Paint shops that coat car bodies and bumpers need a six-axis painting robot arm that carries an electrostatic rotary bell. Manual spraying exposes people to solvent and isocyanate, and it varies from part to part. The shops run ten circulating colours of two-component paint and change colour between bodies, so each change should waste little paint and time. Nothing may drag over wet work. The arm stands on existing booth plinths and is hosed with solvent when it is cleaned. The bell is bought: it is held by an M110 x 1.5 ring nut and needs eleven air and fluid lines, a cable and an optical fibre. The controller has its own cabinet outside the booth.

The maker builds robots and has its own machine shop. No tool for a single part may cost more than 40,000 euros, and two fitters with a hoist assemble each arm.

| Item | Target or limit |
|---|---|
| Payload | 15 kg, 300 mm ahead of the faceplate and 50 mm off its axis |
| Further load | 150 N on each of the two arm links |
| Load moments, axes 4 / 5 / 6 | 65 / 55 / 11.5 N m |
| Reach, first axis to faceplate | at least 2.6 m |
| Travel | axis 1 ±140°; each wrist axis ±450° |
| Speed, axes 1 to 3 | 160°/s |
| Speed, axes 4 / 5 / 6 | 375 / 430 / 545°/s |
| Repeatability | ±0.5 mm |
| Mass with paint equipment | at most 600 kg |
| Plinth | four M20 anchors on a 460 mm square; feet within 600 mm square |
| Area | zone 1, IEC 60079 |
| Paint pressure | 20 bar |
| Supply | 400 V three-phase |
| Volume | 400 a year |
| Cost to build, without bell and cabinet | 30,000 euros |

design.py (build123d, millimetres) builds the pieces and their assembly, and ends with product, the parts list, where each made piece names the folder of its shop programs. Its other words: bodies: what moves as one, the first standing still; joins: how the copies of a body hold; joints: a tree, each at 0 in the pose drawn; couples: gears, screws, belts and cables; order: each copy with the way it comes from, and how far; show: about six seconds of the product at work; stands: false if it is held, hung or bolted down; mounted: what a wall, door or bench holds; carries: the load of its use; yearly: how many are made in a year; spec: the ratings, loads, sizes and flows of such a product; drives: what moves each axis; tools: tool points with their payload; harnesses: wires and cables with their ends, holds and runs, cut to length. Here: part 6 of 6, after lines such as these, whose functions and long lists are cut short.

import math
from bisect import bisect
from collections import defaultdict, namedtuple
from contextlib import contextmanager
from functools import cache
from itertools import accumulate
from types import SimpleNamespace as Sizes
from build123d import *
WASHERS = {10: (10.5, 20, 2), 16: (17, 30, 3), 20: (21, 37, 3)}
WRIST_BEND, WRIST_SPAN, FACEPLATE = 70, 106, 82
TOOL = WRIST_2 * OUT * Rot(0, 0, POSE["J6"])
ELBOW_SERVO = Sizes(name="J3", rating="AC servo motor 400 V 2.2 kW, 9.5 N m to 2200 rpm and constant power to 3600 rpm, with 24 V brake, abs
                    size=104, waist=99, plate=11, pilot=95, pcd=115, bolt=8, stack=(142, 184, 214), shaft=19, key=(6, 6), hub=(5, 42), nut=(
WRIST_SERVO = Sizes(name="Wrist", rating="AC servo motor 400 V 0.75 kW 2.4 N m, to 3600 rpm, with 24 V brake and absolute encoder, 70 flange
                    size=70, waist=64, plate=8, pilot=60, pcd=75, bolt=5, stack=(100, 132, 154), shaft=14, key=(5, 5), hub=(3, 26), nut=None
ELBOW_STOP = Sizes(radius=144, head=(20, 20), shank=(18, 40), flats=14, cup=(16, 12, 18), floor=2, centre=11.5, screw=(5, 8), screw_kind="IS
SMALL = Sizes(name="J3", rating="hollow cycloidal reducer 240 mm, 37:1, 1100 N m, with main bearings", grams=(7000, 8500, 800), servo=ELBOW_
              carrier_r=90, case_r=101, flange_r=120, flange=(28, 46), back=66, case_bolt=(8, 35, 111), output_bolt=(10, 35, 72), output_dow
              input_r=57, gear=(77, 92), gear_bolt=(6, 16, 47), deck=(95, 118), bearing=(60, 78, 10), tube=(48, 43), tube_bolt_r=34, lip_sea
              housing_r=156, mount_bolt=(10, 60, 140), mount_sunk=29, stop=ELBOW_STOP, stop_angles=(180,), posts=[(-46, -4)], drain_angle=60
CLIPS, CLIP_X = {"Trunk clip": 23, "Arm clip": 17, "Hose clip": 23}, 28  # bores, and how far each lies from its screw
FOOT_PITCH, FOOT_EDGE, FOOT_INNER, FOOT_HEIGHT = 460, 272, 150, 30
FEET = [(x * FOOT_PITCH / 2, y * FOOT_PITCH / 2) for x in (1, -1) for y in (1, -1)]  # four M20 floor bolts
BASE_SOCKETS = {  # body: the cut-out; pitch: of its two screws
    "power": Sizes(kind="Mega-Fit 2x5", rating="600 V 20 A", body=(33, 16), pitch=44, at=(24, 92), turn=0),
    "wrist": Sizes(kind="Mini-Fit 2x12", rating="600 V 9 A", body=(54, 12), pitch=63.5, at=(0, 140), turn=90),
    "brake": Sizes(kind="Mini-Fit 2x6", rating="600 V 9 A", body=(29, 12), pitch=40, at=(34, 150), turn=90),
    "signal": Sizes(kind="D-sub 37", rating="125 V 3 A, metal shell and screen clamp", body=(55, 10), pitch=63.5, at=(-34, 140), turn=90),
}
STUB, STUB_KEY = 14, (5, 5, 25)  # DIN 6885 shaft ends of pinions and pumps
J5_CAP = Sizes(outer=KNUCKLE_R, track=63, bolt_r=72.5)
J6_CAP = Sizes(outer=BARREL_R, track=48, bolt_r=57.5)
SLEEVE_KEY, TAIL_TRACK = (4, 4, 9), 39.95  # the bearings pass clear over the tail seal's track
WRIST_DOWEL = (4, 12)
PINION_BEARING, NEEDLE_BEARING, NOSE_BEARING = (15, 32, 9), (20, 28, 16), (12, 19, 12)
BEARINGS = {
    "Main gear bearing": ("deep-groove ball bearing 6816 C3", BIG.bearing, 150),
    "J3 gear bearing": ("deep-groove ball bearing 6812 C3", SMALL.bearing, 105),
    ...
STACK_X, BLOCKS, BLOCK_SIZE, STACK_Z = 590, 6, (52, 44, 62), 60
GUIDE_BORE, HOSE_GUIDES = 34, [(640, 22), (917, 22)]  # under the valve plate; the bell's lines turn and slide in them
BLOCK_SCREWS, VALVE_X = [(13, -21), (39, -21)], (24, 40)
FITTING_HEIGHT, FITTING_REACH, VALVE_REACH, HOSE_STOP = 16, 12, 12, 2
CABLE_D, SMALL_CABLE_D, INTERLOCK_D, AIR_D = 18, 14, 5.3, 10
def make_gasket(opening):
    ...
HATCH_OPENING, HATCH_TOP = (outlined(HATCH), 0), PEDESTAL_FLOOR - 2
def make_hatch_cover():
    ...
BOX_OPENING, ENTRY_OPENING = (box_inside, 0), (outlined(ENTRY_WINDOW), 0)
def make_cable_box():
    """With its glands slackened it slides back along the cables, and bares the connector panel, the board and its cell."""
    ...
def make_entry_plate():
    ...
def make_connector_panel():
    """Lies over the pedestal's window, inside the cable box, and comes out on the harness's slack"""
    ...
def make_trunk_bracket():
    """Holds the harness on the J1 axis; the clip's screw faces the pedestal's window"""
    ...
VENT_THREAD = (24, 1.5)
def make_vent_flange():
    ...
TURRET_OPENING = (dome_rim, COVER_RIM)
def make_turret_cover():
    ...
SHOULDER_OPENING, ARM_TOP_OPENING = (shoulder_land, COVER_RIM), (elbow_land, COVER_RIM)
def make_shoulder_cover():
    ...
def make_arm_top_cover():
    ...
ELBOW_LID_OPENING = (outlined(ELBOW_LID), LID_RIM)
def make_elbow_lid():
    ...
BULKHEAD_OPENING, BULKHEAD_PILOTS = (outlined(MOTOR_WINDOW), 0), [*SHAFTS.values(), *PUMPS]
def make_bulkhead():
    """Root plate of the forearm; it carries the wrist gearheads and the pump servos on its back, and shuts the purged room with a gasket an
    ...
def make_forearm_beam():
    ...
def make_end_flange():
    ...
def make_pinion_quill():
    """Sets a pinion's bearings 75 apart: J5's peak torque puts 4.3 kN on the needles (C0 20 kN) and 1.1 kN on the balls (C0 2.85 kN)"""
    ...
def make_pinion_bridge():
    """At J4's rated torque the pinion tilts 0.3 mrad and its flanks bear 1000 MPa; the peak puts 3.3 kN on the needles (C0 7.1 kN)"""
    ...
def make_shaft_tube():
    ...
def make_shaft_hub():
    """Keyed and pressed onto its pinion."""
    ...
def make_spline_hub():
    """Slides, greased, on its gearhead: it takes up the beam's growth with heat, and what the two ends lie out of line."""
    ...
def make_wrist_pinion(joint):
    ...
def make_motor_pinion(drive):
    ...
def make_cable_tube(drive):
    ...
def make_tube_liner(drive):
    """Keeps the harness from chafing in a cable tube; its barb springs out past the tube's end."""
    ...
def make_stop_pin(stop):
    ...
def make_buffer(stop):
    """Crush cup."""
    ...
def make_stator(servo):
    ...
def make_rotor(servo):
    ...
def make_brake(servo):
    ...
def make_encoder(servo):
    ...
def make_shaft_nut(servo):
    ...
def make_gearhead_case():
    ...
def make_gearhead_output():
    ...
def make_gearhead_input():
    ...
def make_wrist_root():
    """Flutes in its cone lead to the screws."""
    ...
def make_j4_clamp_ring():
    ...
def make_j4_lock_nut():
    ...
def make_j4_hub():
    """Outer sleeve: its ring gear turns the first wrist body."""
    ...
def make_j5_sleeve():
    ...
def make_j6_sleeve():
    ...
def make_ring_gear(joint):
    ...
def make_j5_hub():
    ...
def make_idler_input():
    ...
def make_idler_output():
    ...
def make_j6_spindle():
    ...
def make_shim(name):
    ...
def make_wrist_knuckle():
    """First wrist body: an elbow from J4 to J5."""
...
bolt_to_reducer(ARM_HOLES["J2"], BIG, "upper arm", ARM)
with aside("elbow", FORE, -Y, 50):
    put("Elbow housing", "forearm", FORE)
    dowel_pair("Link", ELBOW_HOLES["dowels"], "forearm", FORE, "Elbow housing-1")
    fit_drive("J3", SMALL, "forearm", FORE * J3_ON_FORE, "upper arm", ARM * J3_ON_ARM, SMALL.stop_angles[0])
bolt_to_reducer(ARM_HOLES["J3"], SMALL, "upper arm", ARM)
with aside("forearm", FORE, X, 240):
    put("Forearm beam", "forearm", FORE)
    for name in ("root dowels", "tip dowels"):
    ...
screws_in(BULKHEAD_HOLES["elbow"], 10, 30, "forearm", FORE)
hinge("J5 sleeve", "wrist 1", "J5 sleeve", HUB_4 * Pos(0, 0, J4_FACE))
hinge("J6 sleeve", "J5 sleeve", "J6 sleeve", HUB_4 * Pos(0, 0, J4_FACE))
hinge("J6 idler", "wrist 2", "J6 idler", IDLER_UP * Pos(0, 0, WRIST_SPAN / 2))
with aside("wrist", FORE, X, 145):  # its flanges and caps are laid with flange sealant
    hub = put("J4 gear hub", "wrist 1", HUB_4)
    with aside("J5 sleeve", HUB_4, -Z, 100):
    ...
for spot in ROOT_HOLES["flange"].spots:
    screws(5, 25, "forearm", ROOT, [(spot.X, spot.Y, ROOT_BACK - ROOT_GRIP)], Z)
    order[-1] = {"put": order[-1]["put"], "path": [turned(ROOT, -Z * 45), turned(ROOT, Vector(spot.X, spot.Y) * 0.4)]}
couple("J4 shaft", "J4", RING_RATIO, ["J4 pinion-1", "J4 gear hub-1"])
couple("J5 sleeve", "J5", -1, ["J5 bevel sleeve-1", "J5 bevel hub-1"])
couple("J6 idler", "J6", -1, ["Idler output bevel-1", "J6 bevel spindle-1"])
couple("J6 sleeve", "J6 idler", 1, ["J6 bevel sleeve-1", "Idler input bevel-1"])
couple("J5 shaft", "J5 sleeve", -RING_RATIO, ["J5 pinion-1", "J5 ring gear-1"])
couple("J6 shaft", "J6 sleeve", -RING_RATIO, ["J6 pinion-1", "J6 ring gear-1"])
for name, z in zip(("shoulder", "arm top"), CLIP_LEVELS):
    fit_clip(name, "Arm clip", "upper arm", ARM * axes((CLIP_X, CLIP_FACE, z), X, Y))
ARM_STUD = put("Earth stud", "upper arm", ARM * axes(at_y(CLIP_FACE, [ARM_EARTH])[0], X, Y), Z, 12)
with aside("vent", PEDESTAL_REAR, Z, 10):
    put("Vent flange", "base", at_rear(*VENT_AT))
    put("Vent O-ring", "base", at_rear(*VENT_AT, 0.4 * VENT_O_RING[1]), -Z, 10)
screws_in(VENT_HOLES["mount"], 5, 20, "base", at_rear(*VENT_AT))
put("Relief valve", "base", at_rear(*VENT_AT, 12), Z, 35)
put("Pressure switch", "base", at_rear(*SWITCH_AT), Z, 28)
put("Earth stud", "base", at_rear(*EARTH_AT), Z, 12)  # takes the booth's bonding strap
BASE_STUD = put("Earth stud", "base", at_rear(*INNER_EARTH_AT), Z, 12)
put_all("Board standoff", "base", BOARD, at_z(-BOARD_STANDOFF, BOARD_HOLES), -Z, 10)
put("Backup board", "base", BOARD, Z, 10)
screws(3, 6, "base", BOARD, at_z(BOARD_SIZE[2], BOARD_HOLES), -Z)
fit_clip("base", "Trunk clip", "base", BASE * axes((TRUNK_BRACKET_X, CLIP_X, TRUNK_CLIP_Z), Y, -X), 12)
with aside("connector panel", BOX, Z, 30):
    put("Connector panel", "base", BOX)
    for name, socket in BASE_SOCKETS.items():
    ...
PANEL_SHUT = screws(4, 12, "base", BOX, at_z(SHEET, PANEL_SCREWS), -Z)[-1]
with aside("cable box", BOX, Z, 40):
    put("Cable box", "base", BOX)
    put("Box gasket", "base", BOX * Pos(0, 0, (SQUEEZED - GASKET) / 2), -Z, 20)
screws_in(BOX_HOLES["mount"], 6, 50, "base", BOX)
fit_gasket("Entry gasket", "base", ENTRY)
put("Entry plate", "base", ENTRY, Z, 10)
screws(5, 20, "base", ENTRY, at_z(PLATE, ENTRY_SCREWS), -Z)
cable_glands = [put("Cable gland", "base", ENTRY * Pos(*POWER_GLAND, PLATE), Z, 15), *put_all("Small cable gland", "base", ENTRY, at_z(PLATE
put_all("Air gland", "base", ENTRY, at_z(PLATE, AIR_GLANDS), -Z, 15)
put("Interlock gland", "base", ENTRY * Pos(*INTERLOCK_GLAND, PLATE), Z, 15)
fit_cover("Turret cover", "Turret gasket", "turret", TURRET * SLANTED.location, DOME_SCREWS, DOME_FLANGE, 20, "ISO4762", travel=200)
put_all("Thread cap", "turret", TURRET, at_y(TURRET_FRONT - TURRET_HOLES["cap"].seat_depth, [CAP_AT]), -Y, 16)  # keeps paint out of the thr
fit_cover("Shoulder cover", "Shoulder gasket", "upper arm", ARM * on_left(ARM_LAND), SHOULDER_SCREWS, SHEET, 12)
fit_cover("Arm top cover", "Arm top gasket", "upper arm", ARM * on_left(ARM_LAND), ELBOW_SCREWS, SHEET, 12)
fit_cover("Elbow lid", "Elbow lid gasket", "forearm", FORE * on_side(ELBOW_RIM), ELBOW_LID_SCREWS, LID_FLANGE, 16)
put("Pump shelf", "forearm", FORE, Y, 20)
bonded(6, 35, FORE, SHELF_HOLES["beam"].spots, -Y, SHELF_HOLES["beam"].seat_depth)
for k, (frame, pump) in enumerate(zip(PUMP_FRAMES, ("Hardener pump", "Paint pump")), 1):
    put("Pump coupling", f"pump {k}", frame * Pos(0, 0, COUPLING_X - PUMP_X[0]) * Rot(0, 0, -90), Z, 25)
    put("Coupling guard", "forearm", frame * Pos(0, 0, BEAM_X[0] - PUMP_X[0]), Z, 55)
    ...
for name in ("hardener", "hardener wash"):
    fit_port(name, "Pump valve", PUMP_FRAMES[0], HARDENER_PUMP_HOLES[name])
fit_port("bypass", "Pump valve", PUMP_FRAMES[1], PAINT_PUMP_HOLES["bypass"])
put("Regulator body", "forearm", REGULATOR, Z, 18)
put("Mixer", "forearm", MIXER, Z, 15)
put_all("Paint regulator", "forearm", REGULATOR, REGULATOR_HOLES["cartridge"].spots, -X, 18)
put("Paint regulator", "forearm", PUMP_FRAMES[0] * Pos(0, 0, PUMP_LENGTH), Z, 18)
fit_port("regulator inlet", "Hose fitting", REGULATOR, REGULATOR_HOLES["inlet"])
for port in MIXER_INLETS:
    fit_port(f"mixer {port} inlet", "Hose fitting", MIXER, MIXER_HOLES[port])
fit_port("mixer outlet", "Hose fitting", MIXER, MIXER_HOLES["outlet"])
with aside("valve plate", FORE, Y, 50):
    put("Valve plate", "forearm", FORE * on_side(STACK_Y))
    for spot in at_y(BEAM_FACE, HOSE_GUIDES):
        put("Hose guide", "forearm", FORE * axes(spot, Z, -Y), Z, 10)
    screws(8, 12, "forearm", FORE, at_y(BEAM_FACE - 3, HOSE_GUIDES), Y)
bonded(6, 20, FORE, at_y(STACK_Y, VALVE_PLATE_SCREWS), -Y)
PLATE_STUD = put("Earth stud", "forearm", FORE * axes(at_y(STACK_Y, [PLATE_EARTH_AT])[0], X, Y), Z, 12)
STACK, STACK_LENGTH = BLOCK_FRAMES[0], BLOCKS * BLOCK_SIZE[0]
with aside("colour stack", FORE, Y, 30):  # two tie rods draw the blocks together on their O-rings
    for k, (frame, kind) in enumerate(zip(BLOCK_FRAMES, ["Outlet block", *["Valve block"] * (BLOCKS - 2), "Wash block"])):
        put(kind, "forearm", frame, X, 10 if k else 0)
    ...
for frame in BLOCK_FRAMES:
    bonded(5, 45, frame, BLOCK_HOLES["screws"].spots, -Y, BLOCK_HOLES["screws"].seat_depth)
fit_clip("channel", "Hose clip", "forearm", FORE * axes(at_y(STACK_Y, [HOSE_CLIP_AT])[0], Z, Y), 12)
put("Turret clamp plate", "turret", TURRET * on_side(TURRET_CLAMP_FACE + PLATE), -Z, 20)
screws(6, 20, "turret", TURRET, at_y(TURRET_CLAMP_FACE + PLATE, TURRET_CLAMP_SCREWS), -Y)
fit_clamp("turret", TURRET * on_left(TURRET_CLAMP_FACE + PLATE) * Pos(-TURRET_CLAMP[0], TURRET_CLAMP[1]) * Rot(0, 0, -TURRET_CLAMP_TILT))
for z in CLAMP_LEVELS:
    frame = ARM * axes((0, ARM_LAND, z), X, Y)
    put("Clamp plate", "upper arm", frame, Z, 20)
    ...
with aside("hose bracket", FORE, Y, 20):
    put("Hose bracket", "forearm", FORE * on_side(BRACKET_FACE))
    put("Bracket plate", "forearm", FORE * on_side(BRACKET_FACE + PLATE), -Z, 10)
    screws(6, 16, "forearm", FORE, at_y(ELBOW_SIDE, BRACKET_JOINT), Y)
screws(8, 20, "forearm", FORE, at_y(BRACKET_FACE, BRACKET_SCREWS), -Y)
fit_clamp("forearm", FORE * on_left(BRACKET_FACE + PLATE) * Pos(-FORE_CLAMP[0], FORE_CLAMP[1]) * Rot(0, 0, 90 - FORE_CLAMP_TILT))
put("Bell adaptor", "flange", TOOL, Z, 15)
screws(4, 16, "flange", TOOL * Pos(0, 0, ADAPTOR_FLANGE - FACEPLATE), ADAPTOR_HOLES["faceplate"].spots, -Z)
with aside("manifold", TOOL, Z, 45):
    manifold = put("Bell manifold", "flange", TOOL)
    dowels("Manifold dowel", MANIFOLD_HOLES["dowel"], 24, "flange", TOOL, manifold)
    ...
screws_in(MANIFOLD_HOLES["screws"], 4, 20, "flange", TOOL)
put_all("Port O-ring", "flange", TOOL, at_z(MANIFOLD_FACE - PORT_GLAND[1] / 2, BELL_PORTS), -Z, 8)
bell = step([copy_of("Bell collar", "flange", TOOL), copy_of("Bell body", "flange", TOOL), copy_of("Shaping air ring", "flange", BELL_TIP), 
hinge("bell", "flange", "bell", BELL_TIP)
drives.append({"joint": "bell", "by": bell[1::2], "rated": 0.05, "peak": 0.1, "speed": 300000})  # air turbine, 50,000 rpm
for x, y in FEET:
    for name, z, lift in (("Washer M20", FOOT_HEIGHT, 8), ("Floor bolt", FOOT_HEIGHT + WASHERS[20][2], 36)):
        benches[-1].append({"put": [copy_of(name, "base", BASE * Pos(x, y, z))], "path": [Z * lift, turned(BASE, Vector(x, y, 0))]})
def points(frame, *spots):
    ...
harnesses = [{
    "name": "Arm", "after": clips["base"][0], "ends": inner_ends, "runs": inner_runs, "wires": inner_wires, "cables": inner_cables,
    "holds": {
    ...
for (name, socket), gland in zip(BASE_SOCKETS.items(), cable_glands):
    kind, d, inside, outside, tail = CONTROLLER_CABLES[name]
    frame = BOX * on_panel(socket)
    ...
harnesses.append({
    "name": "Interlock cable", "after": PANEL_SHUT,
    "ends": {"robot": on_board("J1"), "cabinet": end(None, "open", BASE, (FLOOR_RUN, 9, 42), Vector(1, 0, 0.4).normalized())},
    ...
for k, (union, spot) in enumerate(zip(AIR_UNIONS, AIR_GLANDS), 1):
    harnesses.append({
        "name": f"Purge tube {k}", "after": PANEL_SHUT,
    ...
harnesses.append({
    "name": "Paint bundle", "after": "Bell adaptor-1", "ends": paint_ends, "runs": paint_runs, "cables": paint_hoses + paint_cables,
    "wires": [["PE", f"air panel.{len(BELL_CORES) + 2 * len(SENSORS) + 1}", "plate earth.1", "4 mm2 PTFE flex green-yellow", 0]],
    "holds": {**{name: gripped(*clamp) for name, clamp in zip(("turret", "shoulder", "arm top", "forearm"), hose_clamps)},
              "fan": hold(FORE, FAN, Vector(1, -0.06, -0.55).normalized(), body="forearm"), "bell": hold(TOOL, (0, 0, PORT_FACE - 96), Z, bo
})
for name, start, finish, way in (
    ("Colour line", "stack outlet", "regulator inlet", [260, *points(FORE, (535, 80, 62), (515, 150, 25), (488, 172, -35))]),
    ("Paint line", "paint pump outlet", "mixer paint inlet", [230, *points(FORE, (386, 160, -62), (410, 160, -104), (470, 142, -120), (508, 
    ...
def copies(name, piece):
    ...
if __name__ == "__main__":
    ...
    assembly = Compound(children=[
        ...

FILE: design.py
        *copies("J3 gear bearing inner", make_race(BEARINGS["J3 gear bearing"][1], outer=False)),  # J3 gear bearing inner
        *copies("J3 gear bearing outer", make_race(BEARINGS["J3 gear bearing"][1], outer=True)),  # J3 gear bearing outer
        *copies("J3 reducer O-ring", make_o_ring(*O_RINGS["J3 reducer O-ring"])),  # J3 reducer O-ring
        *copies("J3 tube seal", make_lip_seal(SEALS["J3 tube seal"])),  # J3 tube seal
        *copies("J3 tube O-ring", make_o_ring(*O_RINGS["J3 tube O-ring"])),  # J3 tube O-ring
        *copies("J3 cable tube", make_cable_tube(SMALL)),  # J3 cable tube
        *copies("J3 tube liner", make_tube_liner(SMALL)),  # J3 tube liner
        *copies("J3 stator", make_stator(ELBOW_SERVO)),  # J3 stator
        *copies("J3 brake", make_brake(ELBOW_SERVO)),  # J3 brake
        *copies("J3 encoder", make_encoder(ELBOW_SERVO)),  # J3 encoder
        *copies("J3 rotor", make_rotor(ELBOW_SERVO)),  # J3 rotor
        *copies("J3 motor pinion", make_motor_pinion(SMALL)),  # J3 motor pinion
        *copies("J3 shaft nut", make_shaft_nut(ELBOW_SERVO)),  # J3 shaft nut
        *copies("J3 motor O-ring", make_o_ring(*O_RINGS["J3 motor O-ring"])),  # J3 motor O-ring
        *copies("J3 stop pin", make_stop_pin(ELBOW_STOP)),  # J3 stop pin
        *copies("J3 buffer", make_buffer(ELBOW_STOP)),  # J3 buffer
        *copies("Washer M10", make_ring(*WASHERS[10])),  # Washer M10
        *copies("Forearm beam", make_forearm_beam()),  # Forearm beam
        *copies("Small dowel", make_dowel(6, 16)),  # Small dowel
        *copies("End flange", make_end_flange()),  # End flange
        *copies("Tail seal", make_lip_seal(SEALS["Tail seal"])),  # Tail seal
        *copies("Pinion quill", make_pinion_quill()),  # Pinion quill
        *copies("Needle bearing", make_ring(*NEEDLE_BEARING)),  # Needle bearing
        *copies("Pinion bridge", make_pinion_bridge()),  # Pinion bridge
        *copies("Nose bearing", make_ring(*NOSE_BEARING)),  # Nose bearing
        *copies("Quill circlip", make_circlip(27.5, 33.7, 1.2)),  # Quill circlip
        *copies("Pinion bearing inner", make_race(BEARINGS["Pinion bearing"][1], outer=False)),  # Pinion bearing inner
        *copies("Pinion bearing outer", make_race(BEARINGS["Pinion bearing"][1], outer=True)),  # Pinion bearing outer
        *copies("J4 pinion", make_wrist_pinion("J4")),  # J4 pinion
        *copies("Pinion circlip", make_circlip(14.3, 19, 1)),  # Pinion circlip
        *copies("Stub key", make_key(STUB_KEY)),  # Stub key
        *copies("J5 pinion", make_wrist_pinion("J5")),  # J5 pinion
        *copies("J6 pinion", make_wrist_pinion("J6")),  # J6 pinion
        *copies("Wrist liner", make_wrist_liner()),  # Wrist liner
        *copies("Shaft tube", make_shaft_tube()),  # Shaft tube
        *copies("Shaft hub", make_shaft_hub()),  # Shaft hub
        *copies("Spline hub", make_spline_hub()),  # Spline hub
        *copies("Bulkhead", make_bulkhead()),  # Bulkhead
        *copies("Bulkhead gasket", make_gasket(BULKHEAD_OPENING)),  # Bulkhead gasket
        *copies("Pilot O-ring", make_o_ring(*O_RINGS["Pilot O-ring"])),  # Pilot O-ring
        *copies("J4 gearhead case", make_gearhead_case()),  # J4 gearhead case
        *copies("J4 gearhead output", make_gearhead_output()),  # J4 gearhead output
        *copies("J4 gearhead input", make_gearhead_input()),  # J4 gearhead input
        *copies("Wrist stator", make_stator(WRIST_SERVO)),  # Wrist stator
        *copies("Wrist brake", make_brake(WRIST_SERVO)),  # Wrist brake
        *copies("Wrist encoder", make_encoder(WRIST_SERVO)),  # Wrist encoder
        *copies("Wrist rotor", make_rotor(WRIST_SERVO)),  # Wrist rotor
        *copies("J5 gearhead case", make_gearhead_case()),  # J5 gearhead case
        *copies("J5 gearhead output", make_gearhead_output()),  # J5 gearhead output
        *copies("J5 gearhead input", make_gearhead_input()),  # J5 gearhead input
        *copies("J6 gearhead case", make_gearhead_case()),  # J6 gearhead case
        *copies("J6 gearhead output", make_gearhead_output()),  # J6 gearhead output
        *copies("J6 gearhead input", make_gearhead_input()),  # J6 gearhead input
        *copies("Pump servo", make_pump_servo()),  # Pump servo
        *copies("Pump servo shaft", make_pump_servo_shaft()),  # Pump servo shaft
        *copies("J4 gear hub", make_j4_hub()),  # J4 gear hub
        *copies("J5 bevel sleeve", make_j5_sleeve()),  # J5 bevel sleeve
        *copies("J5 sleeve bearing inner", make_race(BEARINGS["J5 sleeve bearing"][1], outer=False)),  # J5 sleeve bearing inner
        *copies("J5 sleeve bearing outer", make_race(BEARINGS["J5 sleeve bearing"][1], outer=True)),  # J5 sleeve bearing outer
        *copies("Sleeve circlip", make_circlip(107.4, 114, 1.5)),  # Sleeve circlip
        *copies("Hub circlip", make_circlip(123, 128.6, 1.5)),  # Hub circlip
        *copies("Sleeve key", make_key(SLEEVE_KEY)),  # Sleeve key
        *copies("J5 ring gear", make_ring_gear("J5")),  # J5 ring gear
        *copies("Inner wrist bearing inner", make_race(BEARINGS["Inner wrist bearing"][1], outer=False)),  # Inner wrist bearing inner
        *copies("Inner wrist bearing outer", make_race(BEARINGS["Inner wrist bearing"][1], outer=True)),  # Inner wrist bearing outer
        *copies("J6 bevel sleeve", make_j6_sleeve()),  # J6 bevel sleeve
        *copies("J6 ring gear", make_ring_gear("J6")),  # J6 ring gear
        *copies("Wrist knuckle", make_wrist_knuckle()),  # Wrist knuckle
        *copies("Wrist root", make_wrist_root()),  # Wrist root
        *copies("J4 bearing inner", make_race(BEARINGS["J4 bearing"][1], outer=False)),  # J4 bearing inner
        *copies("J4 bearing outer", make_race(BEARINGS["J4 bearing"][1], outer=True)),  # J4 bearing outer
        *copies("J4 clamp ring", make_j4_clamp_ring()),  # J4 clamp ring
        *copies("J4 seal", make_lip_seal(SEALS["J4 seal"], wiper=True)),  # J4 seal
        *copies("J4 lock nut", make_j4_lock_nut()),  # J4 lock nut
        *copies("J5 bevel hub", make_j5_hub()),  # J5 bevel hub
        *copies("Idler circlip", make_circlip(92, 98.6, 1.5)),  # Idler circlip
        *copies("Idler input bevel", make_idler_input()),  # Idler input bevel
        *copies("Idler output bevel", make_idler_output()),  # Idler output bevel
        *copies("J5 bearing inner", make_race(BEARINGS["J5 bearing"][1], outer=False)),  # J5 bearing inner
        *copies("J5 bearing outer", make_race(BEARINGS["J5 bearing"][1], outer=True)),  # J5 bearing outer
        *copies("J5 seal cap", make_seal_cap(J5_CAP)),  # J5 seal cap
        *copies("J5 seal", make_lip_seal(SEALS["J5 seal"], wiper=True)),  # J5 seal
        *copies("Wrist head", make_wrist_head()),  # Wrist head
        *copies("Hose elbow", make_hose_elbow()),  # Hose elbow
        *copies("Piston seal", make_piston_seal()),  # Piston seal
        *copies("Wrist dowel", make_dowel(*WRIST_DOWEL)),  # Wrist dowel
        *copies("J5 shim", make_shim("J5 shim")),  # J5 shim
        *copies("Sleeve shim", make_shim("Sleeve shim")),  # Sleeve shim
        *copies("Spindle shim", make_shim("Spindle shim")),  # Spindle shim
        *copies("J6 bevel spindle", make_j6_spindle()),  # J6 bevel spindle
        *copies("J6 bearing inner", make_race(BEARINGS["J6 bearing"][1], outer=False)),  # J6 bearing inner
        *copies("J6 bearing outer", make_race(BEARINGS["J6 bearing"][1], outer=True)),  # J6 bearing outer
        *copies("J6 seal cap", make_seal_cap(J6_CAP)),  # J6 seal cap
        *copies("J6 seal", make_lip_seal(SEALS["J6 seal"], wiper=True)),  # J6 seal
        *copies("J5 seal track", make_seal_track(J5_CAP)),  # J5 seal track
        *copies("J6 seal track", make_seal_track(J6_CAP)),  # J6 seal track
        *copies("Tool flange", make_tool_flange()),  # Tool flange
        *copies("Arm clip", make_clip(CLIPS["Arm clip"])),  # Arm clip
        *copies("Earth stud", hex_fitting(8, 8, 13, 7)),  # Earth stud
        *copies("Hatch gasket", make_gasket(HATCH_OPENING)),  # Hatch gasket
        *copies("Hatch cover", make_hatch_cover()),  # Hatch cover
        *copies("Trunk bracket", make_trunk_bracket()),  # Trunk bracket
        *copies("Connector panel", make_connector_panel()),  # Connector panel
        *copies("Base power socket", make_base_socket(BASE_SOCKETS["power"])),  # Base power socket
        *copies("Base wrist socket", make_base_socket(BASE_SOCKETS["wrist"])),  # Base wrist socket
        *copies("Base brake socket", make_base_socket(BASE_SOCKETS["brake"])),  # Base brake socket
        *copies("Base signal socket", make_base_socket(BASE_SOCKETS["signal"])),  # Base signal socket
        *copies("Air union", hex_fitting(16, UNION_REACH, 20, 6, bore=6, nose=UNION_NOSE, hose_d=AIR_D)),  # Air union
        *copies("Union nut", make_nut(16, 20, 5)),  # Union nut
        *copies("Vent flange", make_vent_flange()),  # Vent flange
        *copies("Vent O-ring", make_o_ring(*O_RINGS["Vent O-ring"])),  # Vent O-ring
        *copies("Relief valve", hex_fitting(VENT_THREAD[0], 28, 50, 14, nose=20)),  # Relief valve
        *copies("Pressure switch", hex_fitting(16, 22, 27, 6, nose=22)),  # Pressure switch
        *copies("Board standoff", make_board_standoff()),  # Board standoff
        *copies("Backup board", make_backup_board()),  # Backup board
        *copies("Cable box", make_cable_box()),  # Cable box
        *copies("Box gasket", make_gasket(BOX_OPENING)),  # Box gasket
        *copies("Entry gasket", make_gasket(ENTRY_OPENING)),  # Entry gasket
        *copies("Entry plate", make_entry_plate()),  # Entry plate
        *copies("Cable gland", hex_fitting(25, 9, 32, 7, bore=CABLE_D, nose=30)),  # Cable gland
        *copies("Small cable gland", hex_fitting(20, 9, 24, 7, bore=SMALL_CABLE_D, nose=28)),  # Small cable gland
        *copies("Air gland", hex_fitting(16, 9, 20, 6, bore=AIR_D, nose=24)),  # Air gland
        *copies("Interlock gland", hex_fitting(12, 9, 15, 5, bore=INTERLOCK_D, nose=20)),  # Interlock gland
        *copies("Turret gasket", make_gasket(TURRET_OPENING)),  # Turret gasket
        *copies("Turret cover", make_turret_cover()),  # Turret cover
        *copies("Thread cap", hex_fitting(12, 12, 18, 9)),  # Thread cap
        *copies("Shoulder gasket", make_gasket(SHOULDER_OPENING)),  # Shoulder gasket
        *copies("Shoulder cover", make_shoulder_cover()),  # Shoulder cover
        *copies("Arm top gasket", make_gasket(ARM_TOP_OPENING)),  # Arm top gasket
        *copies("Arm top cover", make_arm_top_cover()),  # Arm top cover
        *copies("Elbow lid gasket", make_gasket(ELBOW_LID_OPENING)),  # Elbow lid gasket
        *copies("Elbow lid", make_elbow_lid()),  # Elbow lid
        *copies("Pump shelf", make_pump_shelf()),  # Pump shelf
        *copies("Pump coupling", make_pump_coupling()),  # Pump coupling
        *copies("Coupling guard", make_coupling_guard()),  # Coupling guard
        *copies("Hardener pump", make_gear_pump(HARDENER_PUMP_HOLES)),  # Hardener pump
        *copies("Hardener pump shaft", make_pump_shaft()),  # Hardener pump shaft
        *copies("Hose fitting", hex_fitting(10, FITTING_REACH, 14, 6, bore=4, nose=FITTING_HEIGHT, hose_d=6)),  # Hose fitting
        *copies("Paint pump", make_gear_pump(PAINT_PUMP_HOLES)),  # Paint pump
        *copies("Paint pump shaft", make_pump_shaft()),  # Paint pump shaft
        *copies("Mixer", make_mixer()),  # Mixer
        *copies("Regulator body", make_regulator_body()),  # Regulator body
        *copies("Pressure sensor", hex_fitting(10, FITTING_REACH, 14, 8, nose=SENSOR_HEIGHT)),  # Pressure sensor
        *copies("Paint regulator", make_paint_regulator()),  # Paint regulator
        *copies("Valve plate", make_valve_plate()),  # Valve plate
        *copies("Outlet block", make_valve_block("Outlet block")),  # Outlet block
        *copies("Valve block", make_valve_block("Valve block")),  # Valve block
        *copies("Wash block", make_valve_block("Wash block")),  # Wash block
        *copies("Port O-ring", make_o_ring(*PORT_O_RING)),  # Port O-ring
        *copies("Colour valve", make_valve("Colour valve")),  # Colour valve
        *copies("Wash valve", make_valve("Wash valve")),  # Wash valve
        *copies("Pump valve", make_valve("Pump valve")),  # Pump valve
        *copies("Tie rod", make_tie_rod()),  # Tie rod
        *copies("Serrated washer M5", make_serrated_washer(5)),  # Serrated washer M5
        *copies("Serrated washer M6", make_serrated_washer(6)),  # Serrated washer M6
        *copies("Lock nut M5", make_nut(5, 8, 4.7, collar=1.5)),  # Lock nut M5
        *copies("Hose clip", make_clip(CLIPS["Hose clip"])),  # Hose clip
        *copies("Hose guide", make_clip(GUIDE_BORE)),  # Hose guide
        *copies("Turret clamp plate", make_turret_clamp_plate()),  # Turret clamp plate
        *copies("Clamp half", make_clamp_half()),  # Clamp half
        *copies("Clamp liner", make_clamp_liner()),  # Clamp liner
        *copies("Clamp plate", make_clamp_plate()),  # Clamp plate
        *copies("Clamp stand", make_clamp_stand()),  # Clamp stand
        *copies("Lock nut M6", make_nut(6, 10, 5.2, collar=1.8)),  # Lock nut M6
        *copies("Hose bracket", make_hose_bracket()),  # Hose bracket
        *copies("Bracket plate", make_bracket_plate()),  # Bracket plate
        *copies("Bell collar", make_bell_collar()),  # Bell collar
        *copies("Bell body", make_bell_body()),  # Bell body
        *copies("Shaping air ring", make_air_ring()),  # Shaping air ring
        *copies("Bell cup", make_bell_cup()),  # Bell cup
        *copies("Bell adaptor", make_bell_adaptor()),  # Bell adaptor
        *copies("Bell manifold", make_bell_manifold()),  # Bell manifold
        *copies("Manifold dowel", make_dowel(4, 30)),  # Manifold dowel
        *copies("Cascade socket", make_feed_through()),  # Cascade socket
        *copies("Fibre socket", make_feed_through()),  # Fibre socket
        *copies("Push-in fitting", make_push_in(6)),  # Push-in fitting
        *copies("Small push-in fitting", make_push_in(4)),  # Small push-in fitting
        *copies("Washer M20", make_ring(*WASHERS[20])),  # Washer M20
        *copies("Floor bolt", make_screw("ISO4762", 20, FOOT_HEIGHT + WASHERS[20][2])),  # Floor bolt
        *copies("Cap screw M3x6", make_screw("ISO4762", 3, 6)),  # Cap screw M3x6
        *copies("Cap screw M3x8", make_screw("ISO4762", 3, 8)),  # Cap screw M3x8
        *copies("Cap screw M3x10", make_screw("ISO4762", 3, 10)),  # Cap screw M3x10
        *copies("Cap screw M4x12", make_screw("ISO4762", 4, 12)),  # Cap screw M4x12
        *copies("Cap screw M4x16", make_screw("ISO4762", 4, 16)),  # Cap screw M4x16
        *copies("Cap screw M4x20", make_screw("ISO4762", 4, 20)),  # Cap screw M4x20
        *copies("Cap screw M5x12", make_screw("ISO4762", 5, 12)),  # Cap screw M5x12
        *copies("Cap screw M5x16", make_screw("ISO4762", 5, 16)),  # Cap screw M5x16
        *copies("Cap screw M5x20", make_screw("ISO4762", 5, 20)),  # Cap screw M5x20
        *copies("Cap screw M5x25", make_screw("ISO4762", 5, 25)),  # Cap screw M5x25
        *copies("Cap screw M5x35", make_screw("ISO4762", 5, 35)),  # Cap screw M5x35
        *copies("Cap screw M5x45", make_screw("ISO4762", 5, 45)),  # Cap screw M5x45
        *copies("Cap screw M5x80", make_screw("ISO4762", 5, 80)),  # Cap screw M5x80
        *copies("Cap screw M6x12", make_screw("ISO4762", 6, 12)),  # Cap screw M6x12
        *copies("Cap screw M6x16", make_screw("ISO4762", 6, 16)),  # Cap screw M6x16
        *copies("Cap screw M6x20", make_screw("ISO4762", 6, 20)),  # Cap screw M6x20
        *copies("Cap screw M6x35", make_screw("ISO4762", 6, 35)),  # Cap screw M6x35
        *copies("Cap screw M6x50", make_screw("ISO4762", 6, 50)),  # Cap screw M6x50
        *copies("Cap screw M6x70", make_screw("ISO4762", 6, 70)),  # Cap screw M6x70
        *copies("Cap screw M6x75", make_screw("ISO4762", 6, 75)),  # Cap screw M6x75
        *copies("Cap screw M8x12", make_screw("ISO4762", 8, 12)),  # Cap screw M8x12
        *copies("Cap screw M8x16", make_screw("ISO4762", 8, 16)),  # Cap screw M8x16
        *copies("Cap screw M8x20", make_screw("ISO4762", 8, 20)),  # Cap screw M8x20
        *copies("Cap screw M8x25", make_screw("ISO4762", 8, 25)),  # Cap screw M8x25
        *copies("Cap screw M8x35", make_screw("ISO4762", 8, 35)),  # Cap screw M8x35
        *copies("Cap screw M10x25", make_screw("ISO4762", 10, 25)),  # Cap screw M10x25
        *copies("Cap screw M10x30", make_screw("ISO4762", 10, 30)),  # Cap screw M10x30
        *copies("Cap screw M10x35", make_screw("ISO4762", 10, 35)),  # Cap screw M10x35
        *copies("Cap screw M10x40", make_screw("ISO4762", 10, 40)),  # Cap screw M10x40
        *copies("Cap screw M10x50", make_screw("ISO4762", 10, 50)),  # Cap screw M10x50
        *copies("Cap screw M10x60", make_screw("ISO4762", 10, 60)),  # Cap screw M10x60
        *copies("Cap screw M12x50", make_screw("ISO4762", 12, 50)),  # Cap screw M12x50
        *copies("Cap screw M12x80", make_screw("ISO4762", 12, 80)),  # Cap screw M12x80
        *copies("Cap screw M16x55", make_screw("ISO4762", 16, 55)),  # Cap screw M16x55
        *copies("Button screw M5x8", make_screw("ISO7380", 5, 8)),  # Button screw M5x8
        *copies("Button screw M6x12", make_screw("ISO7380", 6, 12)),  # Button screw M6x12
        *copies("Button screw M6x16", make_screw("ISO7380", 6, 16)),  # Button screw M6x16
        *copies("Button screw M6x20", make_screw("ISO7380", 6, 20)),  # Button screw M6x20
        *copies("Button screw M8x10", make_screw("ISO7380", 8, 10)),  # Button screw M8x10
    ])

product = {
    "name": "Six-axis painting robot with rotary bell",
    "yearly": 400,
    "pieces": pieces,
    "bodies": bodies,
    "joins": joins,
    "joints": joints,
    "couples": couples,
    "drives": drives,
    "tools": [{"on": "Tool flange-1", "at": (TOOL * Pos(50, 0, FACEPLATE + 300)).position, "payload_kg": 15}],
    "harnesses": harnesses,
    "order": order,
    "stands": False,
    "mounted": ["Pedestal-1", *(f"Floor bolt-{k}" for k in range(1, len(FEET) + 1))],
    "show": [
        {"move": {"J1": -35, "J2": 8, "J3": -14, "J4": 30, "J5": 25, "J6": -20, "bell": 1440, "pump 1": 360, "pump 2": 360}, "seconds": 1.4},
        {"move": {"J1": 25, "J2": 16, "J3": -26, "J4": -30, "J5": 50, "J6": 25, "bell": 3600, "pump 1": 900, "pump 2": 900}, "seconds": 1.8},
        {"move": {"J1": -20, "J2": -14, "J3": 10, "J4": 45, "J5": 110, "J6": -70, "bell": 5760, "pump 1": 1440, "pump 2": 1440}, "seconds": 1.8},
        {"move": {"J1": 0, "J2": 0, "J3": 0, "J4": 0, "J5": 0, "J6": 0, "bell": 7200, "pump 1": 1800, "pump 2": 1800}, "seconds": 1.4},
    ],
    "carries": [{"on": [copy], "newtons": 150} for copy in ("Tool flange-1", "Forearm beam-1", "Upper arm-1")],
    "spec": {
        "grams": 545000,
        "volts": 400,
        "loads": [*({"joint": joint, "newton_metres": torque} for joint, torque in (("J4", 65), ("J5", 55), ("J6", 11.5))), {"in": "Valve block-1", "bar": 20}],
        "flows": [{"of": "solvent", "bar": 10, "bore": 4, **dict(zip(("in", "out"), points(STACK, (STACK_LENGTH - BLOCK_SIZE[0] + VALVE_X[1], PASSAGE_Y, PASSAGE_Z), (2 - FITTING_HEIGHT, PASSAGE_Y, PASSAGE_Z))))}],
    },
}
